Hello,

We sell toys online and want a palm-sized quadcopter for children from about eight years old. A lit ring goes round the propellers. It keeps them off walls and furniture, and in flight it spins so that the craft looks like a ball of light from every side. We plan 100,000 a year. It sits at the cheap end of our range, so cost matters a great deal.

To fit our carton it must stay within 160 mm across and 45 mm tall, with the ring at rest. Please keep it under 55 g. It has to fly for 6 minutes on one 3.7 V lithium cell, which our shipping approval covers, and hover on about 12 W with the show off. It must recharge within 2 hours from the USB Micro-B cable that we already pack, and obey our 2.4 GHz handset at 50 m.

The ring should turn at least 8 times a second, and come to rest by itself so that the craft can land. Children will grab it while it turns. That must hurt neither them nor the drive.

Returns are what worry us. Parcels get thrown about and the toy will hit walls, so it should survive a 1 m drop onto a hard floor. Propellers will still break. A parent should be able to change one without tools and see which kind goes where. The battery should be replaceable with a small screwdriver, without loose screws to lose.

It is for indoor use and must meet EN 71-1 and EN 62115. If a propeller is blocked, all motors must cut out within half a second.

Regards,
Product manager, toys

The designer's answer:

## What the brief demands in numbers

I aimed for 41 g, well under the 55 g limit, because every gram costs flight time. The parts as drawn add up to about 47 g. Six minutes at 12 W is 1.2 Wh, so a 3.7 V cell needs at least 325 mAh. A 1 m drop carries 0.047 × 9.81 × 1 = 0.46 J. If that is stopped over an assumed 5 mm, the mean force is 92 N.

## Which way the ring turns

A ring turning about a vertical axis draws only a flat band of light. Turning it about its own diameter draws a ball and needs only small bearings. The axis therefore runs across the body at z = 24 mm.

The ring must then sweep right over the rotors. Four 50 mm propellers stand at ±26.5 mm, so neighbouring tips clear by 3 mm. The ring's middle line has a radius of 68.3 mm and passes the blades with about 3 mm to spare. Propellers of 40 mm would allow a smaller ring, but the ideal hover power rises as one over the diameter, by 25%.

The ring's sides are notched inward to x = 54.5 mm. A plain circle would lengthen each supporting rod by about 14 mm.

The ring reaches 72 mm from its axis and the feet only 24 mm, so it may turn only in the air. It has to park level before landing.

## Lift and energy

Each rotor has a 7 × 16 mm brushed coreless motor with the propeller pressed straight onto its 0.8 mm shaft. Brushless motors would last longer, but need four more controllers, which a cheap toy can't carry. I estimate 80 g of thrust in all, still to be tested. That is 1.7 times the weight.

Hover would take 4 × 0.8 A at 41 g. At 47 g it takes 4 × 0.98 A plus 0.04 A for the electronics, or 14.7 W at 3.7 V. Full throttle with ring and lights takes 4 × 1.8 + 0.6 + 0.16 + 0.04 = 8 A. The 350 mAh cell is rated 25C, or 8.75 A, and its plug 9 A.

The cell hangs under the floor in its own cover. Inside the body it would compete with the gearbox, and a parent would have to open the shells to reach it.

## Turning the ring

A 6 × 12 mm motor gives 3.7 V / 4,712 rad/s × 0.6 A = 0.47 mN m at stall. Two gear stages, 9:36 and 9:45 at module 0.3, multiply this by 20. After about a quarter is lost, 7 mN m reaches the ring. A single 20:1 stage would need a wheel 54 mm across. A single-start worm would be compact, but it can lock, and a grabbed ring would then strain its teeth.

At 600 rpm the motor turns at 12,000 rpm and still gives about 5 mN m at the ring. I estimate air drag on the band at 0.6 mN m; brush friction is 2 × 0.4 N × 0.2 × 1.7 mm = 0.3 mN m.

Starting the ring pitches the body with up to 7 mN m. The rotors can answer with 4 × 0.081 N × 26.5 mm = 8.6 mN m at 47 g. At 55 g only 6.5 mN m is left, so the controller must limit the ring motor's current; by how much has to be worked out.

## Stopping level, yielding to a hand

A sprung pawl rides a cam with four notches on the ring gear. Forward, it climbs a 20° ramp and lets go at 2 to 4 mN m, within the motor's 7. In reverse it meets a 60° flank and lets go only at 11 to 27 mN m, so the motor stops there while a hand just clicks the ring round. A magnet on the shaft and a Hall sensor on the board tell the controller when to reverse.

## Power into something that never stops turning

Wires would twist off, and a second cell in the ring would add mass and charging. The two rods do the job: each is a stainless tube, 3.4 mm across, that carries one pole of the lights. A glass-filled nylon core joins and insulates them. A gold-plated bronze brush presses on each with about 0.4 N, for 0.16 A.

The rods run in split bosses in the shells. A collar on each passes knocks along the axis to the shell, so that they miss the gear carrier.

## Shells, ring and gearbox at 100,000 a year

This volume pays for injection moulds. The two shells and the battery cover are ABS, with 0.9 mm shell walls and 1° of draft. Arms, motor cups and hollow legs are part of the shells, which saves joints. The upper shell holds with eight latches and four screws. A latch leg 0.9 mm thick and 4 mm long, bent over a 0.25 mm barb, strains 1.5 × 0.9 × 0.25 / 4² = 2%.

The ring is white polypropylene, tough in knocks and thin enough at 0.7 mm to glow. Four like side halves come from one tool. Top and bottom halves are welded ultrasonically over the light strips, since screws would add mass at the rim.

All gear axes lie in one moulded carrier. Bearings split between the shells would put every shell tolerance into the mesh. Acetal gears run against a nylon one. The collars are turned aluminium, and the brushes are stamped.

## Board and leads

One four-layer board on the floor carries the radio, sensors, charger and motor switches. It reads the total current, and cuts all motors within 0.2 s when a blocked blade draws more than the throttle asks for. Rotor leads run inside the arms to keyed plugs. Motors, switch, sockets, cell, light strips and screws are bought.

## Building and mending it

Insert, board and rotor motors go into the lower shell from above. Ring and gearbox are built and run on the bench, then lowered in as one and held by two screws from below. The upper shell, battery and propellers follow.

The propellers pull off by hand. One pip marks the anticlockwise hand and two the clockwise, on the blades and under their arms. The battery cover hangs on two hooks and one captive M1.6 screw. A damaged ring is changed complete with its shaft and gearbox, which costs more than a band alone but needs no soldering.

## Check against the brief

- Walls and furniture: the level ring keeps the propellers off them, except for edges that reach in above it. Missed while the ring spins, since it leaves the propellers bare for part of each turn. A child who grabs the ring can then reach the blades too. Each propeller needs a fixed guard round, over and under it, with gaps too small for fingers and a top that unclips by hand; the ring must grow to clear it, within the 160 mm, and the added mass raises hover power.
- Size: met with the ring parked level, 143.4 mm over its lugs and 38 mm tall. The notches can also hold it upright, which is far too tall, so it must be packed level. The guards and the larger ring still have to be fitted into the 160 and 45 mm.
- Mass: about 47 g expected, to be weighed. The shells and cover weigh 12 g, the motors 11.5 g and the cell 9 g. The 6 g above my aim raise hover power by (47/41)^1.5, or 23%. Wall thickness could add another 5 g. Guards, cell and rods come on top, so the 55 g must be checked again.
- Hover power: missed, at 14.7 W by calculation with the show off; 12 W would need 41 g. The guards hinder the air, and with the larger cell and stronger rods they add mass. All this must be saved elsewhere on top of the 6 g, and where has to be worked out.
- Six minutes: missed. 0.35 Ah / 4.0 A = 5.3 min with the ring still and dark, even if the whole charge is usable. With the show always on, at about 4.3 A, it is 4.9 min. The cell must be larger: 4.3 A × 0.1 h is already 0.43 Ah, and unusable charge and added mass ask for more. Its size has to be worked out, and it will need a bigger cover and enough charging current to fill it within 2 h. Please confirm that your shipping approval would cover a larger cell.
- Charging: 0.35 Ah at 0.3 A is 1.2 h plus the final taper. Under 2 h expected, to be tested.
- Handset at 50 m: to be tested.
- Ring speed: 10 turns a second intended against 8, to be tested.
- Ball of light: missed from the rods' ends. The outer LEDs sit 44° from the axis and leave a dark disc 2 × 68.3 × sin 44° = 95 mm across. The strips must run on into the ring's sides, and their extra current counts against the cell.
- Landing position and grabbing: the pawl's torques fit, but friction changes them. To be tested.
- Drop of 1 m: to be tested. If both rods share a blow across the ring, each sees 46 N × 32 mm / 1.52 mm³ = 970 MPa, near the limit of hard tube. One rod taking it all would bend, and the target would be missed. A springy stop peaks at twice the mean force, and could bend even two that share it. Both need stronger tube, with more than four times the 1.52 mm³, to be sized for the final mass; bosses, brushes, collars and the ring's sockets must grow with it.
- Propeller and battery changes: layout met. The pull-off force is to be tested, and the wrong hand still fits.
- Blocked propeller: 0.2 s intended against 0.5 s, to be tested.
- EN 71-1 and EN 62115: to be tested.
- Cost: not costed. The ring drive is the obvious extra. Parts, moulds and assembly must be priced before you commit to it.

Three weak spots remain. The ring guards the sides only while level, and leaves the rotors open above and below. Nothing is sealed, so hair and carpet fluff can reach the bearings; these need lips or screens, which aren't drawn yet. With all play taken up, the gears' contact ratio falls to an estimated 1.16, so gearboxes at the limits of their tolerances must be run before release.

The model that follows still has open propellers, the small cell, the thin rods and the short light strips. It can't be released with open propellers, because a child could be hurt. The cell, rods and strips must also be settled before you order moulds.

design.py (build123d, millimetres) builds the pieces and their assembly, and ends with product, the parts list, where each made piece names the folder of its shop programs. Its other words: bodies: what moves as one, the first standing still; joins: how the copies of a body hold; joints: a tree, each at 0 in the pose drawn; flexible: thin and springy; stops: copies that meet at the end of a range; couples: gears, screws, belts and cables; followers: pushed along until they touch; springs: their two ends; cables: drawn only; order: each copy with the way it comes from, and how far; show: about six seconds of the product at work; bends: pressed aside as the other moves; limbs: a latch, tab or flap that bends as part of its piece; yearly: how many are made in a year; spec: the ratings, loads, sizes and flows of such a product; turn: leaves its place by turning; drives: what moves each axis; balances: it walks, flies, swims or balances. Part 1 of 2:

FILE: design.py
import math
from functools import cache

from build123d import *


# Shells: x along the rods, the nose toward -y
WALL, DRAFT = 0.9, 1
SEAM, FLOOR, TOP = 24, 14.5, 32.8
SPINE, SPINE_EDGE, TAIL, TAIL_TOP = 11.1, 1.6, 28.3, 31.8
NOSE, NOSE_HALF, NOSE_CORNER, NOSE_R, NOSE_INSIDE, CHIN = -35.3, 6.6, (10.6, -29.2), 7, -33.3, 17.5
SKIRT_END, SKIRT_HEM = -21, 15.1
BROW = [(12, -13.5), (9, -18), (7.3, -22), (6.5, -27), (5.7, -30.5), (3.9, -32.8), (1.3, -34.5), (-2, -35.7)]
TAIL_SCOOP = [(12.5, 16.5), (8.4, 22), (6.9, TAIL + 2)]
FACET_SLOPE, GROOVE_HALF, RECESS = 0.72, 2.1, 0.35
SHOULDER, SHOULDER_TOP, SHOULDER_SLOPE = 15.3, 30.8, 0.42
SHOULDER_FRONT, SHOULDER_REAR, SHOULDER_FLAT = -16.5, 17.5, (-12.5, 15)
BILGE, BILGE_TOP = 12.8, 20.3  # underside
CHEEK_R, CHEEK_TOP, CHEEK_RIM, CHEEK_BOTTOM, CREASE = 20.7, 29, 27.6, 19.8, 0.7
BOSS_D, BOSS_END = 7.6, 22.3
ARM_W, ARM_TOP, ARM_BOTTOM, ARM_ROOT, ARM_BLEND = 5, 26.7, 20.5, 16, 0.9
ROTOR = 26.5
POD_D, POD_TOP, POD_BOTTOM, POD_MOUTH = 9.4, 32.4, 14, 5.2
LEG_D, FOOT_D = 6.6, 5.3
SLOT_W, SLOT_ROOT, SLOT_ANGLES, CAP_SLOT_END, CUP_SLOT_END = 1.2, 3.35, (28, 85, 138), 27, 21.5
LATCH_ANGLE, LATCH_W, LATCH_BAR, LATCH_T, LATCH_TOP, LATCH_SILL, BARB = 72, 4.6, 1.1, 0.9, 27.2, 22.3, 0.25
LATCH_ROOT, LATCH_RELIEF, LATCH_GAP, LATCH_PLAY, BARB_SLOPE = 26.3, 0.25, 0.2, 0.05, 35  # a firm pull opens the latches
LUG_CREST = LATCH_SILL + LATCH_PLAY + BARB * math.tan(math.radians(BARB_SLOPE))
BUTTON_Y, BUTTON_D, BUTTON_WELL, BUTTON_NECK, BUTTON_ROOT, SLIT = 10.3, 6.4, 9.6, 3, 15.3, 0.4
ARCH_W, EYE_Z, EYE_D = 9.2, 21.8, 5.8
SCALLOP = Location((NOSE_CORNER[0] - 2.4, NOSE_CORNER[1] - 0.4, 0), (0, 0, -33))  # its +x points out through the skirt
DIAGONAL = ROTOR * math.sqrt(2)
CORNERS = [(-1, -1), (1, -1), (1, 1), (-1, 1)]
PODS = [Location((a * ROTOR, b * ROTOR, 0), (0, 0, math.degrees(math.atan2(b, a)))) for a, b in CORNERS]  # a pod's +x points outward

# Thread-forming screws 1.4 x 5
SCREW_D, SCREW_L, HEAD_D, PILOT_D, CLEAR_D, SCREW_BOSS = 1.4, 5, 2.7, 1.1, 1.6, 3.2
SHELL_SCREWS, SHELL_SEAT, SHELL_SPIGOT = [(a * 17, b * 6) for a, b in CORNERS], 21.6, 22.6
CARRIER_SCREWS, LID_SCREWS = [(-5.2, -13), (5.2, -13)], [(1.6, -9.2), (-7.6, 13), (1.6, -20.4)]

# The battery cover's M1.6 screw is captive: it backs 3.3 mm out of its insert on its waist, until the thread meets a retaining washer
COVER_SCREW, COVER_SCREW_D, COVER_SCREW_L, COVER_THREAD, COVER_WAIST, COVER_HEAD_D = (0, -28), 1.6, 7, 2.5, 1.15, 3.2
WASHER_D, WASHER_BORE, WASHER_T = 3, 1.2, 0.3
INSERT_D, INSERT_L, INSERT_Z = 2.6, 3, 17.5  # INSERT_D is the hole that the insert's maker asks for; the 3.0 knurl melts into its wall and isn't drawn

# Rotor motors (716 coreless) and propellers
MOTOR_D, MOTOR_L, MOTOR_Z, GRIP, SHAFT_D, SHAFT_OUT = 7, 16, 15.2, 2.2, 0.8, 6
HUB_D, HUB_Z, HUB_H, HUB_VENT, PROP_D, BLADE_Z = 4.3, 32.2, 5.8, 0.5, 50, 2.7
HUB_SEAT = MOTOR_Z + MOTOR_L + SHAFT_OUT - HUB_Z  # the shaft's end stops the hub clear of the motor
HUB_GRIP = 0.03  # propellers and pinion are this tight on their shafts; a propeller pulls off at about 25 N
BLADE = [(1.2, 2.8, 42, 1.7), (3, 3.6, 38, 1.1), (6, 4.9, 31, 0.85), (10, 6.1, 24, 0.8), (14, 6.7, 19, 0.8), (18, 6.4, 16, 0.8),
         (21.5, 5.2, 14, 0.8), (23.5, 3.8, 13, 0.75), (24.6, 2.1, 13, 0.6), (PROP_D / 2, 0.8, 13, 0.3)]  # radius, chord, pitch angle, thickness
AEROFOIL = [(-1, 0), (-0.7, 0.7), (-0.3, 1), (0.4, 1), (0.8, 0.75), (1, 0)]  # place along the chord, and share of the thickness beyond the edge's
BLADE_EDGE, CAMBER = 0.22, 0.05  # the edges are fine; between them the blade keeps the least wall that fills
PIP_D, PIP_H, PIP_PITCH, BLADE_PIP, ARM_PIP = 0.9, 0.2, 1.5, 4.5, -9  # one pip marks the anticlockwise hand and two the clockwise, on the blades and under their arms
PROP_ANGLES = (69, 64, 66, 74)  # like hands stand on the diagonals, so that their torques cancel

# Ring and its shaft
RING_R, RING_WALL, JOINT_ANGLE, SPIGOT_ANGLE = 68.3, 0.7, 40.5, 3.5
SIDE_W, SIDE_H, SIDE_EDGE, ARC_W, ARC_H, ARC_EDGE = 4.2, 5.2, 1.6, 3.4, 4.4, 1.3
NOTCH_X, NOTCH_Y, CORNER_R, CORNER_ANGLE = 54.5, 18.5, 67.2, 23
SOCKET_X, SOCKET_D, GUSSET_Y, GUSSET_H = 45.4, 4.9, 12, 2
BUMP_PITCH, BUMP_R, BUMP_D, LUG_D, LUG_H, PEG_D = 34, 70.1, 2, 2.8, 1.6, 1.1
SIDE_PEG = (52, 4.6)
LIP_W, LIP_H, MELT = 0.3, 0.5, 0.12  # ultrasonic shear joint, drawn as welded; tongue and rebate are each moulded MELT fuller
KEY_ANGLE, KEY_SPAN, KEY_DEPTH = JOINT_ANGLE - 2.1, 1, 0.4  # ribs in the ring sides lock into the arcs' spigots
ROD_D, ROD_WALL, ROD_IN, ROD_OUT = 3.4, 0.2, 9.7, 50
CORE_D, CORE_FLATS, CORE_END, LAND_D, LAND_END, BARREL_D = 2.9, 2.2, 55, 3.08, 17, 4.2
NECK_X, NECK_L, NECK_H = 52, 1.2, 1.7  # ribs in the ring sides lock into the core's necks
COLLAR_D, COLLAR_L, COLLAR_EDGE, COLLAR_GRIP, THRUST_X, THRUST_PLAY, SADDLE_X = 5, 1.8, 0.15, 0.02, 19.5, 0.15, 14  # knocks on the ring go into the shell
MAGNET_X, MAGNET_D, MAGNET_T, MAGNET_R = 5.6, 3, 1.5, 3.1  # sweeps over the board's Hall sensor
STRIP_R, STRIP_H, STRIP_T, STRIP_ANGLE, STRIP_LEDS = RING_R - 0.65, 2.7, 0.25, 41.3, 12
BUMPS = [Rot(0, 0, 90 + k * BUMP_PITCH) * Pos(BUMP_R, 0) for k in (-1, 0, 1)]

# Ring drive: every axis lies in the seam's plane
MODULE, PINION_TEETH, CLUSTER_TEETH, GEAR_TEETH, SHIFT, BACKLASH = 0.3, 9, 36, 45, 0.4, 0.06
HUB_PLAY, CLUSTER_PLAY, PAWL_PLAY = 0.07, 0.05, 0.15  # contact ratio 1.37, and 1.16 with all play taken up
HUB_SWELL, LID_PLAY = 0.03, 0.1  # the hub grows as it is pressed on the core; the lid stands clear, so that the carrier alone sets the mesh
DIMPLE_X, DIMPLE_D, DIMPLE_FLOOR = 2.9, 1.5, 0.5  # the cluster's gate lies this far under its thrust face
CLUSTER_Y = -MODULE * (PINION_TEETH + GEAR_TEETH) / 2
DRIVE_Y = CLUSTER_Y - MODULE * (PINION_TEETH + CLUSTER_TEETH) / 2
BAY_LEFT, BAY_RIGHT, BAY_REAR, CARRIER_WALL, CARRIER_DEPTH, LID_T, CLAMP_SLIT, END_PLAY = -8.6, -3.2, 14.3, 1.1, 2.8, 1.6, 0.25, 0.15
BAY_FRONT, WEB_T, LUG_WALL = DRIVE_Y - 2.05, 1.3, 0.9
STACK, STACK_L = BAY_LEFT + END_PLAY, BAY_RIGHT - BAY_LEFT - 2 * END_PLAY  # where the gears begin, and how long they are
CLUSTER_FACE, GEAR_START, GEAR_FACE, GEAR_HUB, HUB_END, PINION_L = 1.15, 1.65, 1.5, 4.6, -1.4, 2.4
GEAR_PIN, PAWL_PIN, PIN_L, PIN_X, PIN_GRIP = 1, 1.5, 8, -9.9, 0.01  # ISO 2338
DRIVE_D, DRIVE_L, DRIVE_X, DRIVE_SHAFT = 6, 12, -4.6, 3.7  # 612 coreless motor
CRADLE = DRIVE_X - CARRIER_WALL, DRIVE_X + DRIVE_L + 0.1 + CARRIER_WALL
# The pawl presses 0.8 N into the notches of a cam on the ring gear. Forward it lets go at 2 to 4 mN m, well within the motor's 7.
# In reverse it stops the motor, and lets go at 11 to 27 mN m (friction 0.1 to 0.35), so that a hand or a crash only clicks the ring round.
CAM_R, NOTCHES, STOP_FLANK, RAMP_FLANK, RAMP_ANGLE = 5.8, 4, 60, 20, 42
PAWL_Y, PAWL_SEAT, PAWL_NOSE, PAWL_TAIL, PAWL_T, PAWL_W, PAWL_HUB, PAWL_LIFT = 9.2, 5.6, 0.5, 4.6, 1.2, 1.6, 3.2, 12
STOP_ANGLE = math.degrees(math.acos(PAWL_SEAT / PAWL_Y))  # here the nose lifts straight away from the shaft
PINS = [(CLUSTER_Y, GEAR_PIN), (PAWL_Y, PAWL_PIN)]
SPRING_AT, SPRING_D, SPRING_WIRE, SPRING_Z = (BAY_RIGHT - END_PLAY - PAWL_W / 2, PAWL_Y + 3), 2, 0.25, 18.4
SPRING_L = SEAM - PAWL_T / 2 - SPRING_Z

# Electrics
BOARD_Z, BOARD_T, BOARD_HALF, BOARD_WING, WING_Y, BOARD_FRONT, BOARD_REAR, TONGUE_HALF, TONGUE_END = 15.9, 0.8, 9.5, 12.3, 13, -32.4, 23.3, 4.6, 27.1
BOARD_TOP = BOARD_Z + BOARD_T
BOARD_OUTLINE = [(6.3, BOARD_FRONT), (BOARD_HALF - 0.5, -28), (BOARD_HALF, -WING_Y - 2), (BOARD_WING, -WING_Y + 0.5), (BOARD_WING, WING_Y - 0.5), (BOARD_HALF, WING_Y + 2),
                 (BOARD_HALF, BOARD_REAR), (TONGUE_HALF + 0.4, BOARD_REAR), (TONGUE_HALF, BOARD_REAR + 0.4), (TONGUE_HALF, TONGUE_END)]
BOARD_PEGS, PEG_HOLE = [(-7.7, 21.5), (10.4, -10.9)], 1.6
SWITCH_AT, SWITCH_W, SWITCH_BODY, SWITCH_H, PLUNGER_D, SWITCH_TRAVEL, STEM_GAP = (1, 8.8), 6, 3.5, 14, 3.5, 0.25, 0.05  # 6 x 6 tactile switch
BUTTON_RIB = (-0.2, 1, 7.6, 10.1)
BRUSH_X, BRUSH_W, BRUSH_T, BRUSH_TAB, BRUSH_TAIL, BRUSH_HOLE, BRUSH_BEND, BRUSH_SLIT, BRUSH_FORK = 10.85, 1.8, 0.15, 0.5, 1, 0.6, 0.3, 0.3, 4.5
BRUSH_FOOT, BRUSH_LEAN, BRUSH_LEAF, BRUSH_FLARE, BRUSH_LIP, BRUSH_FREE = 1.2, 6, 7.6, 40, 2.2, 6.5  # off its rod a brush leans 0.8 further in, so it presses with 0.4 N
BRUSH_R = BRUSH_BEND + BRUSH_T / 2
BRUSH_Y = ROD_D / 2 + BRUSH_T / 2 + (SEAM - BOARD_TOP - BRUSH_R) * math.tan(math.radians(BRUSH_LEAN)) - BRUSH_R - BRUSH_FOOT - 0.02  # where its foot begins
BRUSH_HOLES = [(x, BRUSH_Y - BRUSH_R + 0.05) for x in (BRUSH_X, -BRUSH_X)]
BARO_AT, FOAM_W, FOAM_T, FOAM_R = (0, 18.5), 5, 4, 0.5
SOCKET_Y, SOCKET_PITCH, SOCKET_PIN, SOCKET_W, SOCKET_H, SOCKET_DROP, SOCKET_BACK, SOCKET_MOUTH = -9.5, 2, 1, 6.2, 3.6, 1.6, 1.3, 6.2  # BT2.0 battery connector, its mouth forward
PLUG_NOSE, PLUG_GRIP = 4.9, 5.5
JACK_W, JACK_FRONT, JACK_BACK, JACK_H, JACK_PITCH, JACK_HOLE, JACK_MATED = 4.25, 1.15, 2.05, 4.2, 1.25, 0.5, 5.4  # Molex PicoBlade 53047-0210 and 51021-0200
JACKS = [(-6.55, -22, 90), (6.55, -22, -90), (6.9, 17.35, 0), (-6.9, 17.35, 0), (9.7, -6.7, -90)]  # x, y and turn: the four rotors, then the ring motor
PORT_Y, PORT_W, PORT_H, PORT_BACK, PORT_MOUTH = 24.6, 7.5, 2.45, 1.65, 3.35  # USB Micro-B receptacle, Molex 47346
PORT_FLARE, PORT_FLANGE = 0.25, 0.6  # its mouth flares all round, past the board's edge
CELL_W, CELL_L, CELL_T, CELL_R, CELL_REAR = 17, 32, 8, 1, 24.5  # 801730 pouch cell, 2 longer for its protection board
CUSHION_W, CUSHION_L, CUSHION_T = 10, 24, 1  # squeezed by 30%; the cell can swell into it
COVER_HALF, COVER_FRONT, COVER_REAR, COVER_R, COVER_WALL = 9.9, -26.2, 25.8, 2, 1.1
COVER_BOTTOM = FLOOR - 0.7 * CUSHION_T - CELL_T - COVER_WALL
HOOK_X, HOOK_W, HOOK_TOE, COVER_SWING = 6.4, 2.6, 1, 6
TAB_W, TAB_END, TAB_Z = 5, -32.6, 13.2
LEAD_D = 0.5
BOARD_HOLES = [*[(at, PEG_HOLE) for at in (*CARRIER_SCREWS, *BOARD_PEGS, SPRING_AT)], (COVER_SCREW, 2 * INSERT_D + 0.3)]


def lean(height, angle=DRAFT):
    return height * math.tan(math.radians(angle))


def polar(radius, angle):
    return radius * math.cos(math.radians(angle)), radius * math.sin(math.radians(angle))


def both_sides(points):
    """A closed outline from its right half."""
    return [*points, *[(-x, *rest) for x, *rest in reversed(points) if x]]


def outline(points, inset=0.0):
    """A polygon, drawn in by inset; a point's third number rounds that corner."""
    with BuildSketch() as sketch:
        with BuildLine():
            Polyline(*[p[:2] for p in points], close=True)
        make_face()
        if inset:
            offset(amount=-inset, kind=Kind.INTERSECTION)
        for x, y, *radius in points:
            if radius and radius[0] > inset:
                fillet(sketch.vertices().sort_by_distance((x, y, 0))[0], radius[0] - inset)
    face = sketch.face()
    return face if face.normal_at().Z > 0 else -face


def oblong(x0, x1, y0, y1, radius=0.0):
    return outline([(x0, y0, radius), (x1, y0, radius), (x1, y1, radius), (x0, y1, radius)])


def slab(x0, x1, y0, y1, z0, z1):
    return Solid.make_box(abs(x1 - x0), abs(y1 - y0), abs(z1 - z0), Plane((min(x0, x1), min(y0, y1), min(z0, z1))))


def post(x, y, d, start, end, taper=0.0):
    """A round boss or hole along z, d across at start."""
    plane = Plane((x, y, start), z_dir=(0, 0, math.copysign(1, end - start)))
    return Solid.make_cone(d / 2, d / 2 - lean(abs(end - start), taper), abs(end - start), plane) if taper else Solid.make_cylinder(d / 2, abs(end - start), plane)


def axle(y, d, x0, x1, z=SEAM):
    """A round body or bore along x."""
    return Solid.make_cylinder(d / 2, abs(x1 - x0), Plane((min(x0, x1), y, z), x_dir=(0, 1, 0), z_dir=(1, 0, 0)))


def drafted(face, start, end, taper=DRAFT):
    """A plan outline raised or sunk from start to end; it narrows as it goes."""
    with BuildPart() as part:
        extrude((face if end > start else -face).moved(Pos(0, 0, start)), abs(end - start), taper=taper)
    return part.solid()


def prism(plane, face, start, end):
    """An outline drawn on that plane, run along its normal."""
    return Solid.extrude(plane.offset(start) * face, plane.z_dir * (end - start))


def turned(points):
    """A body of revolution about z from its (r, z) outline."""
    return Solid.revolve(Plane.XZ * outline(points), 360, Axis.Z)


def bore(x, y, d, start, end, lead=0.2):
    """A hole along z with a lead-in at start."""
    way = math.copysign(1, end - start)
    return turned([(0, start), (d / 2 + lead, start), (d / 2, start + way * lead * 1.5), (d / 2, end), (0, end)]).moved(Pos(x, y))


def pilot(x, y, start, end):
    """A drafted hole for a thread-forming screw, with a lead-in at start."""
    way, slope = math.copysign(1, end - start), lean(abs(end - start) / 2, 0.7)
    return turned([(0, start), (SCREW_D / 2 + 0.05, start), (PILOT_D / 2 + slope, start + way * 0.3), (PILOT_D / 2 - slope, end), (0, end)]).moved(Pos(x, y))


def pair(*shapes):
    """The shapes and their mirror images on the left."""
    return [*shapes, *[s.mirror(Plane.YZ) for s in shapes]]


# ---------------------------------------------------------------- body

def spine_plan(t):
    return outline(both_sides([(NOSE_HALF - 0.7, NOSE - 1, 1.4), (*NOSE_CORNER, 2.5), (SPINE, SKIRT_END + 3.5), (SPINE, TAIL, 2.5)]), t)


def shoulder_plan(t):
    return outline(both_sides([(SPINE - 3, SHOULDER_FRONT - 3.9), (SHOULDER, SHOULDER_FRONT, 1.4), (SHOULDER, SHOULDER_REAR, 1.4), (SPINE - 3, SHOULDER_REAR + 2.5)]), t)


@cache
def flank(t):
    """The canopy seen from the side, t under its skin; the nose is thicker, to take its marks."""
    if t < WALL:
        nose = [(NOSE + 1.2 + t / 2, FLOOR - 1), (NOSE + 0.25 + t, CHIN, 10), (NOSE + t - 0.1, TOP - t, NOSE_R - t)]
    else:
        nose = [(NOSE_INSIDE, FLOOR - 1), (NOSE_INSIDE + lean(TOP - FLOOR, 0.6), TOP - t, NOSE_R - 2.2)]
    tail = [(BUTTON_ROOT + 1.5, TOP - t, 30), (TAIL - 0.7 - t * 0.6, TAIL_TOP - t, 1.6 - t), (TAIL + 1.2 - t, TAIL_TOP - 4 - t), (TAIL + 1.2 - t, FLOOR - 1)]
    return prism(Plane.YZ, outline([*nose, *tail]), -SPINE - 2, SPINE + 2)


def facet(edge, level, t):
    """What a sloping facet takes off the canopy's right edge; edge is its border at that level."""
    with BuildPart() as part:
        with BuildSketch(Plane((-1, 0, level + FACET_SLOPE - t * 1.3))):
            with BuildLine():
                Spline(*edge) if len(edge) > 3 else Polyline(*edge)
                Polyline(edge[-1], (20, edge[-1][1]), (20, edge[0][1]), edge[0])
            make_face()
        extrude(amount=18, dir=(1, 0, -FACET_SLOPE))
    return part.solid()


@cache
def canopy(t):
    """The spine above the seam, with its skirt round the nose."""
    half = SPINE - t - lean(TOP - t - SEAM) + 0.05
    crown = outline(both_sides([(half + 0.8, FLOOR - 1), (half, TOP - t + 0.05, SPINE_EDGE - t)]))
    with BuildPart() as part:
        add(drafted(spine_plan(t - lean(SEAM - SKIRT_HEM)), SKIRT_HEM, TOP + 1))
        add(flank(t), mode=Mode.INTERSECT)
        add(prism(Plane.XZ, crown, -TAIL - 2, -NOSE + 2), mode=Mode.INTERSECT)
        add(pair(facet(BROW, TOP, t) & slab(1, 20, NOSE - 2, 0, CHIN, TOP + 2)), mode=Mode.SUBTRACT)
        add(pair(facet(TAIL_SCOOP, TOP - 0.4, t)), mode=Mode.SUBTRACT)
        add(slab(-20, 20, SKIRT_END, TAIL + 2, 0, SEAM), mode=Mode.SUBTRACT)
        if t:
            add(slab(-GROOVE_HALF - t, GROOVE_HALF + t, NOSE + 4, TAIL + 2, TOP - 3.5, TOP) - flank(t + RECESS), mode=Mode.SUBTRACT)
            add(post(0, BUTTON_Y, BUTTON_WELL + 2 * t, TOP - t - RECESS, TOP), mode=Mode.SUBTRACT)
        else:
            add(slab(-GROOVE_HALF, GROOVE_HALF, NOSE - 2, TAIL + 2, EYE_Z + ARCH_W / 2 - 1, TOP + 2) - flank(RECESS), mode=Mode.SUBTRACT)
            add(post(0, BUTTON_Y, BUTTON_WELL, TOP - RECESS, TOP + 1), mode=Mode.SUBTRACT)
    return part.part


def arm(t, end):
    """Half an arm, from the seam up or down to end, in its pod's frame."""
    way, half = math.copysign(1, end - SEAM), ARM_W / 2 - t
    section = outline(both_sides([(half, SEAM), (half - lean(abs(end - SEAM), 2), end - way * t, (1.5 if way > 0 else 1.2) - t)]))
    return prism(Plane.YZ, section, ARM_ROOT - DIAGONAL - t, -POD_D / 2 - 0.2 if t else -MOTOR_D / 2 - 0.2)


@cache
def upper_body(t):
    """Canopy, shoulders, cheeks and arms above the seam, t under their skin."""
    front, rear = SHOULDER_FLAT
    ridge = outline([(front - 9, SEAM - 6), (front - 9, SHOULDER_TOP - 5.8), (front, SHOULDER_TOP, 8), (rear, SHOULDER_TOP, 8), (rear + 7, SHOULDER_TOP - 2.6), (rear + 7, SEAM - 6)], t * 1.1)
    roof = Solid.extrude(Plane.YZ.offset(SPINE - 3) * ridge.moved(Pos(0, 3 * SHOULDER_SLOPE)), Vector(10, 0, -10 * SHOULDER_SLOPE))
    cheek = turned([(0, SEAM), (CHEEK_R - t, SEAM), (CHEEK_R - t - 0.1, CHEEK_RIM - t, 1.1 - t), (SHOULDER - 1, CHEEK_TOP - t), (0, CHEEK_TOP - t)])
    crease = slab(SHOULDER - 0.2 - t, SHOULDER + CREASE - 0.2 + t, SHOULDER_FRONT, SHOULDER_REAR, CHEEK_TOP - 0.9 - t, TOP)
    with BuildPart() as part:
        add(pair(drafted(shoulder_plan(t), SEAM, TOP) & roof, cheek & slab(SHOULDER - 0.5 - t, CHEEK_R + 1, -CHEEK_R, CHEEK_R, SEAM, TOP)))
        add(pair(crease), mode=Mode.SUBTRACT)
        add(canopy(t))
        add([place * arm(t, ARM_TOP) for place in PODS])
    return part.part


def bilge(t):
    return prism(Plane.XZ, outline(both_sides([(BILGE, FLOOR, 1.3), (SHOULDER + 0.5, BILGE_TOP), (SHOULDER + 0.5, SEAM + 2)]), t), -TAIL, -SKIRT_END)


@cache
def lower_body(t):
    """Keel, shoulders, cheeks and arms below the seam, t under their skin."""
    keel = outline(both_sides([(SPINE - lean(SEAM - FLOOR) + 0.05, FLOOR, 1.3), (SPINE + 0.6, SEAM + 2)]), t)
    rocker = outline(both_sides([(WING_Y, FLOOR - 0.5), (TAIL - 5, FLOOR + 5), (TAIL - 5, SEAM + 2)]), t)
    cheek = turned([(0, SEAM), (CHEEK_R - t, SEAM), (CHEEK_R - t - 0.1, CHEEK_BOTTOM + t, 1.2 - t), (0, CHEEK_BOTTOM + t)])
    with BuildPart() as part:
        add(drafted(spine_plan(t), SEAM, FLOOR - 1) & prism(Plane.XZ, keel, -TAIL - 2, -SKIRT_END - 0.1))
        add(drafted(shoulder_plan(t), SEAM, FLOOR - 1) & bilge(t) & prism(Plane.YZ, rocker, -CHEEK_R, CHEEK_R))
        add(pair(cheek & slab(SHOULDER - 2 - t, CHEEK_R + 1, -CHEEK_R, CHEEK_R, FLOOR, SEAM)))
        add([place * arm(t, ARM_BOTTOM) for place in PODS])
    return part.part


def rod_bosses(z0, z1):
    """The halves of both round bosses that lie between two heights."""
    boss = Solid.revolve(outline([(CHEEK_R - 1.5, 0), (BOSS_END + 0.1, 0), (BOSS_END, BOSS_D / 2, 0.8), (CHEEK_R - 1.5, BOSS_D / 2 - 0.1)]), 360, Axis.X).moved(Pos(0, 0, SEAM))
    return pair(boss & slab(0, 30, -10, 10, z0, z1))


def rod_bore():
    """The rods run in the bosses; they have more room in the saddles, which only catch them in a knock."""
    return axle(0, ROD_D + 0.25, -BOSS_END - 1, BOSS_END + 1) + axle(0, ROD_D + 0.4, -SADDLE_X - 1, SADDLE_X + 1)


def rod_supports(root, end):
    """On each side, a saddle that rises from root to the seam, and a thrust pad for the rod's collar that reaches to end."""
    lead_in = SEAM + math.copysign(0.4, end - SEAM)
    pad = outline([(THRUST_X, end), (THRUST_X, lead_in), (THRUST_X + 0.25, SEAM), (THRUST_X + 0.6, SEAM), (THRUST_X + 0.6, end)])
    saddle = drafted(oblong(SADDLE_X - 0.5, SADDLE_X + 0.5, -3.6, 3.6), root, SEAM, 0.6)
    return pair(saddle & bilge(WALL / 2) if root < SEAM else saddle, prism(Plane.XZ, pad, -3.3, 3.3))


def port_notch():
    """The opening in the tail for the charge socket's flange."""
    half = PORT_W / 2 + PORT_FLARE + 0.25
    return drafted(oblong(-half, half, TAIL - WALL - 0.5, TAIL + 0.5), SEAM, BOARD_TOP - PORT_FLARE - 0.1)


def pips(count, x):
    """Where the pips that mark a rotor's hand lie along a blade or an arm."""
    return [x + k * PIP_PITCH for k in range(count)]


def blended(pod, end):
    """A pod's half with the stub of its arm, rounded into each other."""
    with BuildPart() as part:
        add([pod, arm(0, end) & slab(-POD_D / 2 - 2 * ARM_BLEND, 0, -ARM_W, ARM_W, 0, TOP)])
        fillet(new_edges(pod, combined=part.part).filter_by(lambda edge: abs(edge.center().Z - SEAM) > 0.1 and math.hypot(edge.center().X, edge.center().Y) < POD_D / 2 + 0.05), ARM_BLEND)
    return part.part


def pod_slots(closed, mouth):
    """Six cooling slots, round at their closed end and drafted toward their mouth."""
    shape = outline(both_sides([(SLOT_W / 2 - 0.05, closed, 0.4), (SLOT_W / 2 + lean(abs(mouth - closed)), mouth)]))
    slot = prism(Plane.YZ, shape, SLOT_ROOT, POD_D / 2 + ARM_BLEND)
    return [slot.rotate(Axis.Z, way * angle) for angle in SLOT_ANGLES for way in (1, -1)]


def at_latches(shape):
    return [shape.rotate(Axis.Z, way * LATCH_ANGLE) for way in (1, -1)]


def latch_span():
    """A stirrup's width, drafted both ways from the seam."""
    half = LATCH_W / 2
    return prism(Plane.YZ, outline(both_sides([(half - lean(3), SEAM - 3), (half, SEAM), (half - lean(3), SEAM + 3)])), 0, POD_D)


def latch_window():
    half = LATCH_W / 2 - LATCH_BAR
    return prism(Plane.YZ, outline(both_sides([(half, LATCH_SILL), (half + lean(5), LATCH_SILL + 5)])), 0, POD_D)


def latch_relief():
    """The round-ended gaps behind a stirrup's legs, which let them spring over the lug."""
    inner, outer = POD_D / 2 - LATCH_RELIEF, POD_D / 2 + LATCH_GAP
    gap = turned([(inner, SEAM), (outer - lean(SEAM - LATCH_SILL), SEAM), (outer - lean(LATCH_ROOT - LATCH_SILL), LATCH_ROOT, 0.15), (inner + 0.04, LATCH_ROOT, 0.15)])
    return (gap.rotate(Axis.Z, 180) & latch_span()) - latch_window()


@cache
def pod_cap():
    """The slotted crown over a motor, with its two stirrup latches."""
    r, bottom = POD_D / 2, LATCH_SILL - LATCH_BAR
    inner, outer = r + LATCH_GAP, r + LATCH_GAP + LATCH_T
    hoop = turned([(inner + 0.2, bottom), (outer - lean(SEAM - bottom), bottom, 0.2), (outer, SEAM), (outer - 0.04, LATCH_TOP - 0.2, 0.9), (r - 0.3, LATCH_TOP + 0.1), (r - 0.3, SEAM),
                   (inner - lean(SEAM - LATCH_SILL), SEAM), (inner, LATCH_SILL), (inner, bottom + 0.35)])
    stirrup = (hoop.rotate(Axis.Z, 180) & latch_span()) - latch_window()
    with BuildPart() as part:
        add(blended(turned([(0, SEAM), (r, SEAM), (r - lean(POD_TOP - SEAM), POD_TOP, 0.9), (0, POD_TOP)]), ARM_TOP))
        add(pod_slots(CAP_SLOT_END, POD_TOP + 0.5), mode=Mode.SUBTRACT)
        add(at_latches(stirrup))
        add(at_latches(latch_relief()), mode=Mode.SUBTRACT)
    return part.part


def cap_room():
    r, ceiling = MOTOR_D / 2, POD_TOP - WALL
    return turned([(0, SEAM), (r + 0.25, SEAM), (r + 0.12, SEAM + 0.3), (r + 0.04, ceiling), (POD_MOUTH / 2, ceiling), (POD_MOUTH / 2, POD_TOP), (0, POD_TOP)])


def latch_lug():
    root, crest, half = POD_D / 2 - 0.3, POD_D / 2 + LATCH_GAP + BARB, LATCH_W / 2 - LATCH_BAR - 0.15
    ramp = turned([(root, LUG_CREST - lean(crest - root, BARB_SLOPE)), (crest, LUG_CREST), (crest, LUG_CREST + 0.3), (root + 0.2, SEAM), (root, SEAM)])
    return ramp.rotate(Axis.Z, 180) & slab(0, POD_D, -half, half, 0, TOP)


@cache
def pod_cup():
    """The slotted cup under a motor, with its leg, lugs and lead duct."""
    r = POD_D / 2
    duct = drafted(outline([(-r - 0.35, -1.6, 0.9), (0, -1.6), (0, 1.6), (-r - 0.35, 1.6, 0.9)]), ARM_BOTTOM + 0.5, POD_BOTTOM - 4)
    duct &= prism(Plane.XZ, outline([(-1, POD_BOTTOM - 3.5), (0.9 - LEG_D / 2, POD_BOTTOM - 3.5), (-r - 1, POD_BOTTOM + 0.8), (-r - 1, SEAM), (-1, SEAM)]), -2, 2)
    with BuildPart() as part:
        add(blended(turned([(0, 0), (FOOT_D / 2, 0, 1.5), (LEG_D / 2, POD_BOTTOM), (r - lean(SEAM - POD_BOTTOM), POD_BOTTOM, 0.8), (r, SEAM), (0, SEAM)]), ARM_BOTTOM))
        add(pod_slots(CUP_SLOT_END, POD_BOTTOM - 0.5), mode=Mode.SUBTRACT)
        add(duct)
        add(at_latches(latch_lug()))
    return part.part


@cache
def cup_room():
    """The motor's press seat, the hollow leg and the groove that takes the leads up to the arm."""
    seat, r, sill = MOTOR_D / 2 - 0.025, POD_D / 2, ARM_BOTTOM + WALL
    way = outline([(0, MOTOR_Z - 2.3), (-2.3, MOTOR_Z - 2.3), (-4.15, MOTOR_Z - 0.6), (-4.25, sill), (-r - 0.5, sill), (-r - 0.5, SEAM), (0, SEAM)])
    with BuildPart() as part:
        add(turned([(0, WALL), (FOOT_D / 2 - WALL, WALL, 0.6), (LEG_D / 2 - WALL, MOTOR_Z), (seat, MOTOR_Z), (seat, MOTOR_Z + GRIP), (seat + 0.04, MOTOR_Z + GRIP + 0.3), (seat + 0.11, SEAM - 0.4), (seat + 0.3, SEAM), (0, SEAM)]))
        add(prism(Plane.XZ, way, -1, 1) & drafted(oblong(-r - 1, 1, -0.8, 0.8), SEAM, POD_BOTTOM - 2))
    return part.part


def nose_marks():
    """The sunk arch on the nose, the blank lens in it and the groove's end below."""
    arch = outline(both_sides([(ARCH_W / 2, FLOOR - 0.5), (ARCH_W / 2, EYE_Z + ARCH_W / 2, ARCH_W / 2 - 0.1)]))
    eye = Face(Wire.make_circle(EYE_D / 2)).moved(Pos(0, EYE_Z))
    tip = oblong(0.2 - GROOVE_HALF, GROOVE_HALF - 0.2, FLOOR - 0.5, EYE_Z - EYE_D / 2 - 0.7)
    return [prism(Plane.XZ, shape, -NOSE - 2, -NOSE + 2) - flank(depth) for shape, depth in ((arch, RECESS + 0.1), (eye, RECESS + 0.4), (tip, RECESS + 0.3))]


@cache
def button_slit():
    """The slit that frees the power button's tongue."""
    length = BUTTON_ROOT - BUTTON_Y
    with BuildSketch() as tongue:
        Circle(BUTTON_D / 2)
        Rectangle(BUTTON_NECK, 2 * length, align=(Align.CENTER, Align.MIN))
        fillet(tongue.vertices().filter_by(lambda v: 1 < v.Y < length), 1.5)
    with BuildPart() as part:
        with BuildSketch(Plane((0, BUTTON_Y, TOP - WALL - RECESS))):
            offset(tongue.sketch, amount=SLIT)
            add(tongue.sketch, mode=Mode.SUBTRACT)
            Rectangle(BUTTON_WELL, 2 * length, mode=Mode.INTERSECT)
        extrude(amount=WALL + RECESS)
    return part.part


def hem_notches():
    """The scallop in the skirt's hem on each side of the nose."""
    return pair(SCALLOP * axle(0, 2.6, 0, 3, SKIRT_HEM - 0.7))


def make_upper_shell():
    with BuildPart() as part:
        add(upper_body(0))
        add([place * pod_cap() for place in PODS])
        add(rod_bosses(SEAM, TOP))
        add(upper_body(WALL), mode=Mode.SUBTRACT)
        add(rod_supports(CHEEK_TOP + 0.1, CHEEK_RIM - 0.7))
        half = PORT_W / 2 + PORT_FLARE + 0.15
        add(drafted(oblong(-half, half, TAIL - WALL, TAIL), SEAM, BOARD_TOP + PORT_H + PORT_FLARE + 0.1))  # tongue that holds the charge socket down
        add([*[place * cap_room() for place in PODS], rod_bore(), *hem_notches()], mode=Mode.SUBTRACT)
        for mark in nose_marks():
            add(mark, mode=Mode.SUBTRACT)
        # power button: a tongue with the on/off sign in relief, and a rib that takes the finger straight to the switch
        add(button_slit(), mode=Mode.SUBTRACT)
        with BuildSketch(Plane((0, BUTTON_Y, TOP - RECESS))):
            Circle(2.1)
            Circle(1.5, mode=Mode.SUBTRACT)
            Rectangle(1.8, 3, align=(Align.CENTER, Align.MAX), mode=Mode.SUBTRACT)
            Rectangle(0.6, 2.4, align=(Align.CENTER, Align.MAX))
        extrude(amount=0.15)
        add(prism(Plane.XY, oblong(*BUTTON_RIB, 0.5), BOARD_TOP + SWITCH_H + STEM_GAP, TOP - WALL))
        # screw bosses, tied to the cheeks; their ends pilot into the lower shell
        for x, y in SHELL_SCREWS:
            tie = drafted(oblong(0, 2.1, -1.15, 1.15), CHEEK_RIM - 0.7, SEAM).moved(Location((x, y, 0), (0, 0, math.degrees(math.atan2(y, x)))))
            add([post(x, y, 3, CHEEK_RIM, SHELL_SPIGOT, 0.6), tie])
        add([pilot(x, y, SHELL_SPIGOT, SHELL_SEAT + SCREW_L + 0.55) for x, y in SHELL_SCREWS], mode=Mode.SUBTRACT)
    return part.part


def screw_wells():
    """Where the shell screws' heads sink into the cheeks."""
    return [post(x, y, HEAD_D + 0.35, CHEEK_BOTTOM - 1, SHELL_SEAT, DRAFT) for x, y in SHELL_SCREWS]


def cover_screw_hole():
    return post(*COVER_SCREW, COVER_SCREW_D + 0.4, FLOOR, INSERT_Z)


def make_lower_shell():
    deck = FLOOR + WALL
    with BuildPart() as part:
        add(lower_body(0))
        add([place * pod_cup() for place in PODS])
        add(rod_bosses(FLOOR, SEAM))
        add(lower_body(WALL), mode=Mode.SUBTRACT)
        add(rod_supports(deck, CHEEK_BOTTOM + 0.6))
        add([*[place * cup_room() for place in PODS], rod_bore(), port_notch()], mode=Mode.SUBTRACT)
        add([place * post(x, 0, PIP_D, ARM_BOTTOM, ARM_BOTTOM - PIP_H, 15) for k, place in enumerate(PODS) for x in pips(1 + k % 2, ARM_PIP)])
        # floor under the nose, inside the canopy's skirt
        add(prism(Plane.XY, spine_plan(WALL + 0.05), FLOOR, deck) & slab(-SPINE, SPINE, NOSE_INSIDE + 0.2, SKIRT_END + 0.1, 0, TOP))
        add(pair(SCALLOP * slab(0, 1.7, -0.7, 0.7, FLOOR, deck)))  # tongues that locate the skirt
        # screw bosses with sockets for those of the upper shell
        add([post(x, y, 4.8, CHEEK_BOTTOM + 0.6, SEAM, 0.6) for x, y in SHELL_SCREWS])
        add([bore(x, y, 3.1, SEAM, SHELL_SPIGOT, 0.15) for x, y in SHELL_SCREWS], mode=Mode.SUBTRACT)
        add([*screw_wells(), *[post(x, y, CLEAR_D, SHELL_SEAT, SHELL_SPIGOT) for x, y in SHELL_SCREWS]], mode=Mode.SUBTRACT)
        # pads, ribs and pegs for the board
        with BuildSketch(Plane.XY.offset(deck)):
            with Locations(*CARRIER_SCREWS, *BOARD_PEGS, SPRING_AT):
                Circle(SCREW_BOSS / 2)
            with Locations((0, SWITCH_AT[1]), (0, BOARD_FRONT + 0.9), (3.5, BOARD_PEGS[0][1])):
                SlotOverall(11, 0.8)
        extrude(amount=BOARD_Z - deck)
        add([turned([(0, BOARD_Z), (0.7, BOARD_Z), (0.7, BOARD_TOP + 0.2), (0.4, BOARD_TOP + 0.7), (0, BOARD_TOP + 0.7)]).moved(Pos(x, y)) for x, y in BOARD_PEGS])
        # the insert is set from inside, so that its screw draws it onto a shoulder
        add(post(*COVER_SCREW, 2 * INSERT_D, deck, INSERT_Z + INSERT_L + 0.3, 0.6))
        add([bore(*COVER_SCREW, INSERT_D, INSERT_Z + INSERT_L + 0.3, INSERT_Z), cover_screw_hole()], mode=Mode.SUBTRACT)
        # window for the battery socket, slots for the cover's hooks, holes for the carrier's screws and peg
        with BuildSketch(Plane.XY.offset(FLOOR)):
            add(oblong(-SOCKET_W / 2 - 0.2, SOCKET_W / 2 + 0.2, SOCKET_Y - SOCKET_MOUTH - 0.2, SOCKET_Y + SOCKET_BACK + 0.2, 0.3))
            with Locations((HOOK_X, 0), (-HOOK_X, 0)):
                add(oblong(-HOOK_W / 2 - 0.15, HOOK_W / 2 + 0.15, COVER_REAR - COVER_WALL - HOOK_TOE - 0.4, COVER_REAR + 0.05))
            with Locations(*CARRIER_SCREWS, SPRING_AT):
                Circle(CLEAR_D / 2)
        extrude(amount=BOARD_Z - FLOOR, mode=Mode.SUBTRACT)
    return part.part


def tub(t):
    """The battery cover's body, t under its skin: deep round the cell, shallow round the plug and its leads."""
    plan = outline(both_sides([(COVER_HALF, COVER_FRONT), (COVER_HALF, COVER_REAR, 2)]), t)
    bay = CELL_REAR - CELL_L - 0.3
    stations = [(COVER_FRONT - 0.5, 6.4, 11.3, COVER_R), (COVER_FRONT + 4, 9, 9.7, 2.6), (bay - 4, 9.4, 7, 5), *[(y, COVER_HALF, COVER_BOTTOM, COVER_R) for y in (bay, TAIL)]]
    with BuildPart() as part:
        for y, half, bottom, radius in stations:
            with BuildSketch(Plane.XZ.offset(-y)):
                add(outline(both_sides([(half + 0.05 - lean(FLOOR - bottom), bottom, radius), (half + 0.6, SEAM)]), t * (1.1 if y < bay else 1)))
        loft(ruled=True)
        add(drafted(plan, FLOOR, COVER_BOTTOM - 1), mode=Mode.INTERSECT)
    return part.part


def washer_recess():
    return post(*COVER_SCREW, WASHER_D + 0.2, FLOOR - WASHER_T - 0.1, FLOOR)


def make_battery_cover():
    # holds the cell under the floor; it swings down on its two hooks
    inside, catch, front = COVER_REAR - COVER_WALL, FLOOR + WALL + 0.15, CELL_REAR - CELL_L - 0.2
    with BuildPart() as part:
        add(tub(0))
        add(prism(Plane.XY, outline(both_sides([(TAB_W / 2, TAB_END, TAB_W / 2 - 0.1), (TAB_W / 2, COVER_FRONT + 0.5)])), TAB_Z, FLOOR))
        add(tub(COVER_WALL), mode=Mode.SUBTRACT)
        hook = outline([(inside, FLOOR), (COVER_REAR, FLOOR), (COVER_REAR, catch), (COVER_REAR + HOOK_TOE - 0.3, catch), (COVER_REAR + HOOK_TOE, catch + 0.3), (COVER_REAR + HOOK_TOE, catch + 1.2), (inside, catch + 1.2)])
        add(pair(prism(Plane.YZ, hook, HOOK_X - HOOK_W / 2, HOOK_X + HOOK_W / 2)))
        add(pair(drafted(oblong(5.2, 7.4, front - 1.1, front), COVER_BOTTOM + 0.9, COVER_BOTTOM + 3.4)))  # stops for the cell
        add([post(*COVER_SCREW, COVER_SCREW_D + 0.2, TAB_Z, FLOOR), washer_recess()], mode=Mode.SUBTRACT)
    return part.part


# ---------------------------------------------------------------- propellers

def blade_line(radius, chord, pitch, hand, share):
    """A point on a blade's mean line; share runs from -1 at the trailing edge to 1 at the leading edge."""
    across, rise = polar(chord / 2 * share, pitch)
    return Vector(radius, hand * across, BLADE_Z + rise + CAMBER * chord * (1 - share ** 2))


def blade(hand):
    sections = []
    for radius, chord, pitch, thick in BLADE:
        up = Vector(0, 0, 0.5 / math.cos(math.radians(pitch)))
        top, under = ([blade_line(radius, chord, pitch, hand, share) + way * up * (BLADE_EDGE + full * (thick - BLADE_EDGE)) for share, full in AEROFOIL] for way in (1, -1))
        steps = [share + 1 for share, _ in AEROFOIL]
        sections.append(Wire([Edge.make_spline(top, parameters=steps), Edge.make_line(top[-1], under[-1]), Edge.make_spline(under, parameters=steps), Edge.make_line(under[0], top[0])]))
    return Solid.make_loft(sections)


def blade_pips(vane, hand):
    """Low pips that stand square on a blade's back, near its root."""
    spots = [vane.find_intersection_points(Axis((x, 0, HUB_H), (0, 0, -1)))[0] for x in pips(1 if hand > 0 else 2, BLADE_PIP)]
    return [Plane(spot, z_dir=normal).location * post(0, 0, PIP_D + 0.4, -0.15, PIP_H - 0.05, 45) for spot, normal in spots]


def hub_bore():
    return [bore(0, 0, SHAFT_D - HUB_GRIP, 0, HUB_SEAT, 0.3), post(0, 0, HUB_VENT, HUB_SEAT, HUB_H)]


def propeller(hand):
    vane = blade(hand)
    with BuildPart() as part:
        add(turned([(0, 0), (HUB_D / 2 - lean(BLADE_Z), 0), (HUB_D / 2, BLADE_Z), (HUB_D / 2 - lean(HUB_H - BLADE_Z), HUB_H, 0.8), (0, HUB_H)]).rotate(Axis.Z, 90))
        with PolarLocations(0, 2):
            add(vane + blade_pips(vane, hand))
        add(hub_bore(), mode=Mode.SUBTRACT)
    return part.part


def make_propeller_ccw():
    return propeller(1)


def make_propeller_cw():
    return propeller(-1)


# ---------------------------------------------------------------- ring

def side_line(way):
    """The middle line of a ring side from its corner to its end."""
    bend = polar(RING_R, way * (JOINT_ANGLE - SPIGOT_ANGLE - 1))
    return [Edge.make_three_point_arc(bend, polar(RING_R, way * (JOINT_ANGLE - 1)), polar(RING_R, way * (JOINT_ANGLE + 1))),
            Edge.make_tangent_arc(bend, (way * bend[1], -way * bend[0]), polar(CORNER_R, way * CORNER_ANGLE))]


def side_plan(t):
    with BuildSketch() as sketch:
        with BuildLine():
            Polyline(polar(CORNER_R, -CORNER_ANGLE), (NOTCH_X, -NOTCH_Y), (NOTCH_X, NOTCH_Y), polar(CORNER_R, CORNER_ANGLE))
            add([*side_line(1), *side_line(-1)])
            offset(amount=SIDE_W / 2 - t, side=Side.BOTH, kind=Kind.ARC)
        make_face()
    return sketch.face()


def side_band(t):
    """Half the notched band of a ring side, t under its skin."""
    with BuildPart() as part:
        extrude(side_plan(t), SIDE_H / 2 - t, dir=(0, 0, 1))
        fillet(part.edges().group_by(Axis.Z)[-1], SIDE_EDGE - t)
        add(prism(Plane.XY, outline([(0, 0), polar(2 * RING_R, -JOINT_ANGLE), polar(2 * RING_R, JOINT_ANGLE)]), 0, SIDE_H), mode=Mode.INTERSECT)
    return part.part


def gusset_plan(t):
    bar = NOTCH_X - SIDE_W / 2
    mouth, waist, root = ((SOCKET_X + 2.4, 2.9), (bar - 1.5, 5.6), (bar + 1, 8)) if t else ((SOCKET_X, 2.8), (bar - 2.2, 6.4), (bar + 0.3, GUSSET_Y))
    with BuildSketch() as sketch:
        with BuildLine():
            ThreePointArc(mouth, waist, root)
            Polyline(root, (NOTCH_X, root[1]), (NOTCH_X, 0))
            Line((mouth[0], 0), mouth)
            mirror(about=Plane.XZ)
        make_face()
    return sketch.face()


def gusset(t):
    """The flared web between a ring side and its rod socket."""
    with BuildPart() as part:
        extrude(gusset_plan(t), GUSSET_H - t, dir=(0, 0, 1))
        if not t:
            fillet(part.edges().group_by(Axis.Z)[-1].filter_by(GeomType.CIRCLE), 0.7)
    return part.part


def side_lip(width):
    """The strips beside a ring side's channel, from its socket to one end, that are tongue or rebate."""
    with BuildPart() as part:
        with BuildSketch():
            add(side_plan(RING_WALL - width))
            offset(gusset_plan(RING_WALL), width)
            add([side_plan(RING_WALL), gusset_plan(RING_WALL)], mode=Mode.SUBTRACT)
            add(outline([(SOCKET_X, ROD_D / 2 + 0.5), (2 * RING_R, ROD_D / 2 + 0.5), polar(2 * RING_R, JOINT_ANGLE - 0.6), polar(SOCKET_X, JOINT_ANGLE - 0.6)]), mode=Mode.INTERSECT)
        extrude(amount=LIP_H, dir=(0, 0, 1))
    return part.part


def spigot_key(way):
    """The rib in a ring side's roof, and the groove across an arc's spigot that it locks into."""
    half, roof = SIDE_W / 2 - RING_WALL + 0.05, SIDE_H / 2 - RING_WALL
    section = Plane.XZ * oblong(RING_R - half, RING_R + half, way * (roof - KEY_DEPTH), way * (roof + 0.1))
    return Solid.revolve(section, KEY_SPAN, Axis.Z).rotate(Axis.Z, KEY_ANGLE)


def keyed(d, flats):
    """The core shaft's section: round, with two flats across x."""
    with BuildSketch() as sketch:
        Circle(d / 2)
        Rectangle(flats, d + 1, mode=Mode.INTERSECT)
    return sketch.face()


def core_necks():
    """What is left out of the core near its right end, above and below."""
    return [slab(NECK_X, NECK_X + NECK_L, -CORE_D / 2, CORE_D / 2, way * NECK_H / 2, way * (CORE_D / 2 + 0.1)) for way in (1, -1)]

def make_ring_side(melt=0.0):
    """One of four like halves; turned over, its peg and tongue enter the other's hole and rebate."""
    x, y = SIDE_PEG
    with BuildPart() as part:
        add([side_band(0), gusset(0), axle(0, SOCKET_D, SOCKET_X, NOTCH_X, 0) & slab(0, RING_R, -5, 5, 0, 5)])
        add([side_band(RING_WALL), gusset(RING_WALL)], mode=Mode.SUBTRACT)
        # seats for the rod and for the core's flats, and the ribs that keep core and arcs in
        add(slab(ROD_OUT + 0.3, NOTCH_X + SIDE_W / 2 - 0.4, -CORE_FLATS / 2 - 0.75, CORE_FLATS / 2 + 0.75, 0, GUSSET_H - 0.05))
        add(axle(0, ROD_D, SOCKET_X, ROD_OUT + 0.3, 0), mode=Mode.SUBTRACT)
        add(prism(Plane.YZ, keyed(CORE_D, CORE_FLATS), ROD_OUT, CORE_END + 0.1) - core_necks(), mode=Mode.SUBTRACT)
        add([spigot_key(1), spigot_key(1).mirror(Plane.XZ)])
        # tongue and rebate of the weld, peg and hole
        add(side_lip(LIP_W + melt).moved(Pos(0, 0, -LIP_H)))
        add(side_lip(LIP_W - melt).mirror(Plane.XZ), mode=Mode.SUBTRACT)
        add([post(x, way * y, PEG_D + 1.4, 0, GUSSET_H - 0.3) for way in (1, -1)])
        add(turned([(0, 0), (PEG_D / 2, 0), (PEG_D / 2, -0.8), (PEG_D / 2 - 0.2, -1.1), (0, -1.1)]).moved(Pos(x, y)))
        add(post(x, -y, PEG_D - 0.06, 0, GUSSET_H - RING_WALL), mode=Mode.SUBTRACT)
    return part.part


def arc_band(width, height, edge, start, way):
    """Half an arc's section, above or below its seam, swept from start to the like angle beyond the y axis."""
    section = outline([(RING_R - width / 2, 0), (RING_R + width / 2, 0), (RING_R + width / 2, way * height / 2, edge), (RING_R - width / 2, way * height / 2, edge)])
    return Solid.revolve(Plane.XZ * section, 180 - 2 * start, Axis.Z).rotate(Axis.Z, start)


def arc_body(way):
    """The arc and the spigots that the ring sides close over."""
    return [arc_band(ARC_W, ARC_H, ARC_EDGE, JOINT_ANGLE, way), arc_band(SIDE_W - 2 * RING_WALL, SIDE_H - 2 * RING_WALL, SIDE_EDGE - RING_WALL, JOINT_ANGLE - SPIGOT_ANGLE, way)]


def arc_channel(way):
    # the room for the light strip and its leads
    return [arc_band(ARC_W - 2 * RING_WALL, ARC_H - 2 * RING_WALL, 0.5, JOINT_ANGLE + 0.6, way), arc_band(SIDE_W - 4 * RING_WALL, STRIP_H - 0.9, 0.3, JOINT_ANGLE - SPIGOT_ANGLE, way)]


def arc_lip(width):
    """The strips beside an arc's channel, under the seam, that are the top's tongues or the bottom's rebates; they stop short of the pegs."""
    half, start = ARC_W / 2 - RING_WALL, JOINT_ANGLE + 1.2
    strips = [Solid.revolve(Plane.XZ * oblong(RING_R + way * half, RING_R + way * (half + width), -LIP_H, 0), 180 - 2 * start, Axis.Z).rotate(Axis.Z, start) for way in (1, -1)]
    return [strip for whole in strips for strip in (whole - [place * slab(-1.5, 1, -1.2, 1.2, -1, 1) for place in BUMPS]).solids()]


def make_ring_arc_top(melt=0.0):
    with BuildPart() as bump:
        with BuildSketch():
            with Locations((-0.5, 0)):
                SlotCenterToCenter(1, BUMP_D)
        extrude(amount=ARC_H / 2 - 0.15)
        fillet(bump.edges().group_by(Axis.Z)[-1], 0.8)
        add(turned([(0, 0), (PEG_D / 2, 0), (PEG_D / 2, 0.3 - LUG_H), (PEG_D / 2 - 0.2, -LUG_H), (0, -LUG_H)]))
    with BuildPart() as part:
        add(arc_body(1))
        with Locations(*BUMPS):
            add(bump.part)
        add([*arc_channel(1), *pair(spigot_key(1))], mode=Mode.SUBTRACT)
        add(arc_lip(LIP_W + melt))
    return part.part


def lug_holes():
    return [place * post(0, 0, PEG_D - 0.06, 0, -ARC_H) for place in BUMPS]


def make_ring_arc_bottom(melt=0.0):
    with BuildPart() as lug:
        extrude(outline([(-1.2, -3.4), (LUG_D / 2 + 0.8, 0, LUG_D / 2), (-1.2, 3.4)]), LUG_H, dir=(0, 0, -1))
    with BuildPart() as part:
        add(arc_body(-1))
        with Locations(*BUMPS):
            add(lug.part)
        add([*arc_channel(-1), *lug_holes(), *pair(spigot_key(-1))], mode=Mode.SUBTRACT)
        add(arc_lip(LIP_W - melt), mode=Mode.SUBTRACT)
    return part.part


def make_light_strip():
    # shut in between the two steps of an arc's channel
    with BuildPart() as part:
        add(Solid.revolve(Plane.XZ * oblong(STRIP_R, STRIP_R + STRIP_T, -STRIP_H / 2, STRIP_H / 2), 180 - 2 * STRIP_ANGLE, Axis.Z).rotate(Axis.Z, STRIP_ANGLE))
        with PolarLocations(STRIP_R + STRIP_T + 0.45, STRIP_LEDS, STRIP_ANGLE + 3, 180 - 2 * STRIP_ANGLE - 6, endpoint=True):
            Box(1, 1.6, 1.5)
    return part.part


def make_rod():
    with BuildPart() as part:
        with BuildSketch(Plane.YZ):
            Circle(ROD_D / 2)
            Circle(ROD_D / 2 - ROD_WALL, mode=Mode.SUBTRACT)
        extrude(amount=ROD_OUT - ROD_IN)
    return part.part


def make_thrust_collar():
    # pressed on a rod, just inside the shell's boss
    inner, outer = (ROD_D - COLLAR_GRIP) / 2, COLLAR_D / 2
    with BuildPart() as part:
        with BuildSketch(Plane.XZ):
            add(oblong(inner, outer, 0, COLLAR_L))
        revolve()
        chamfer(part.edges().filter_by(GeomType.CIRCLE).filter_by(lambda edge: edge.radius > inner + 0.1 or edge.center().Z > 0.1), COLLAR_EDGE)
    return part.part


def make_core_shaft():
    # insulates the rods from each other and carries the torque by its flats; rods and gear are tight on the middle land only
    r, land = CORE_D / 2, LAND_D / 2
    facing = Location(Plane((MAGNET_X, 0, 0), z_dir=(0, 1, 0)))
    with BuildPart() as part:
        with BuildSketch():
            add(outline(both_sides([(CORE_END, 0), (CORE_END, r - 0.3), (CORE_END - 0.6, r), (LAND_END + 1, r), (LAND_END, land)])))
        revolve(axis=Axis.X)
        Box(3 * CORE_END, CORE_FLATS, 2 * LAND_D, mode=Mode.INTERSECT)
        add(pair(*core_necks()), mode=Mode.SUBTRACT)
        # barrel between the gear and the right rod, with the magnet's seat
        add([axle(0, BARREL_D, HUB_END, ROD_IN, 0), facing * post(0, 0, MAGNET_D + 1.7, 0, MAGNET_R, DRAFT)])
        add(facing * bore(0, 0, MAGNET_D + 0.12, MAGNET_R, MAGNET_R - MAGNET_T, 0.1), mode=Mode.SUBTRACT)
    return part.part


def make_magnet():
    with BuildPart() as part:
        add(post(0, 0, MAGNET_D, 0, MAGNET_T))
        chamfer(part.edges().filter_by(GeomType.CIRCLE), 0.15)
    return part.part


# ---------------------------------------------------------------- ring drive

def teeth(count, shift, turn=0.0):
    """An involute spur gear of 20 degrees; a tooth points along turn. Wheels give the backlash, and their tips are cut short, so that they touch the pinions' flanks only outside the base circles."""
    pitch, pressure, wheel = MODULE * count / 2, math.radians(20), shift < 0
    base, tip, root = pitch * math.cos(pressure), pitch + MODULE * (shift + (0.95 if wheel else 1)), pitch - MODULE * (1.25 - shift)
    thick = MODULE * (math.pi / 2 + 2 * shift * math.tan(pressure)) - BACKLASH * wheel

    def half(r):
        roll = math.acos(min(base / r, 1))
        return math.degrees(thick / (2 * pitch) + math.tan(pressure) - pressure - math.tan(roll) + roll)

    low = base if base - root > 0.15 else root
    radii, step = (low, (low + tip) / 2, tip), 360 / count
    with BuildSketch() as sketch:
        with BuildLine():
            for at in (turn + k * step for k in range(count)):
                for way in (-1, 1):
                    ThreePointArc(*[polar(r, at + way * half(r)) for r in radii])
                    if low > root:
                        Line(polar(root, at + way * half(low)), polar(low, at + way * half(low)))
                ThreePointArc(*[polar(tip, at + way * half(tip)) for way in (-1, 0, 1)])
                ThreePointArc(polar(root, at + half(low)), polar(root, at + step / 2), polar(root, at + step - half(low)))
        make_face()
    return sketch.face()


def cam_plan():
    """Four notches, two for the level ring and two for the upright one. Each has a steep flank that stops the ring in reverse, and a ramp that leads on."""
    seat, step = Vector(PAWL_SEAT, 0), 360 / NOTCHES
    steep, gentle = (seat + Vector(*polar(PAWL_NOSE + 0.01, angle)) for angle in (180 - STOP_FLANK, 180 + RAMP_FLANK))
    rise, run = Vector(*polar(1, 90 - STOP_FLANK)), Vector(*polar(1, RAMP_FLANK - 90))
    crest = steep + rise * (math.sqrt(steep.dot(rise) ** 2 + CAM_R ** 2 - steep.dot(steep)) - steep.dot(rise))
    valley = Axis(steep, rise).intersect(Axis(gentle, run))
    lobe = [Edge.make_line(crest, valley), Edge.make_line(valley, gentle), Edge.make_tangent_arc(gentle, run, polar(CAM_R, -RAMP_ANGLE)),
            Edge.make_three_point_arc(polar(CAM_R, -RAMP_ANGLE), polar(CAM_R, -RAMP_ANGLE - 10), crest.rotate(Axis.Z, -step))]
    with BuildSketch() as sketch:
        with BuildLine():
            add([edge.rotate(Axis.Z, k * step) for k in range(NOTCHES) for edge in lobe])
        make_face()
        fillet([sketch.vertices().sort_by_distance(corner.rotate(Axis.Z, k * step))[0] for k in range(NOTCHES) for corner in (crest, valley)], 0.2)
    return sketch.face().rotate(Axis.Z, STOP_ANGLE)


def gear_pocket():
    """Cores out the cam from behind."""
    return turned([(GEAR_HUB / 2, GEAR_START), (CAM_R - 1.7, GEAR_START), (CAM_R - 1.8, STACK_L - 1.2, 0.4), (GEAR_HUB / 2 + 0.05, STACK_L - 1.2, 0.4)])


def make_ring_gear():
    """Runs in the carrier on both ends of its own hub."""
    start, end, cam = -ROD_IN - STACK, HUB_END - STACK, GEAR_START + GEAR_FACE
    with BuildPart() as part:
        extrude(teeth(GEAR_TEETH, -SHIFT).moved(Pos(0, 0, GEAR_START)), GEAR_FACE, dir=(0, 0, 1))
        extrude(cam_plan().moved(Pos(0, 0, cam)), STACK_L - END_PLAY - cam, dir=(0, 0, 1))
        add(post(0, 0, GEAR_HUB, start, end))
        add(gear_pocket(), mode=Mode.SUBTRACT)
        add([prism(Plane.XY, keyed(LAND_D - 0.04, CORE_FLATS - 0.04), start, end), prism(Plane.XY, keyed(LAND_D + 0.2, CORE_FLATS + 0.2), end - 0.4, end)], mode=Mode.SUBTRACT)
    return part.part
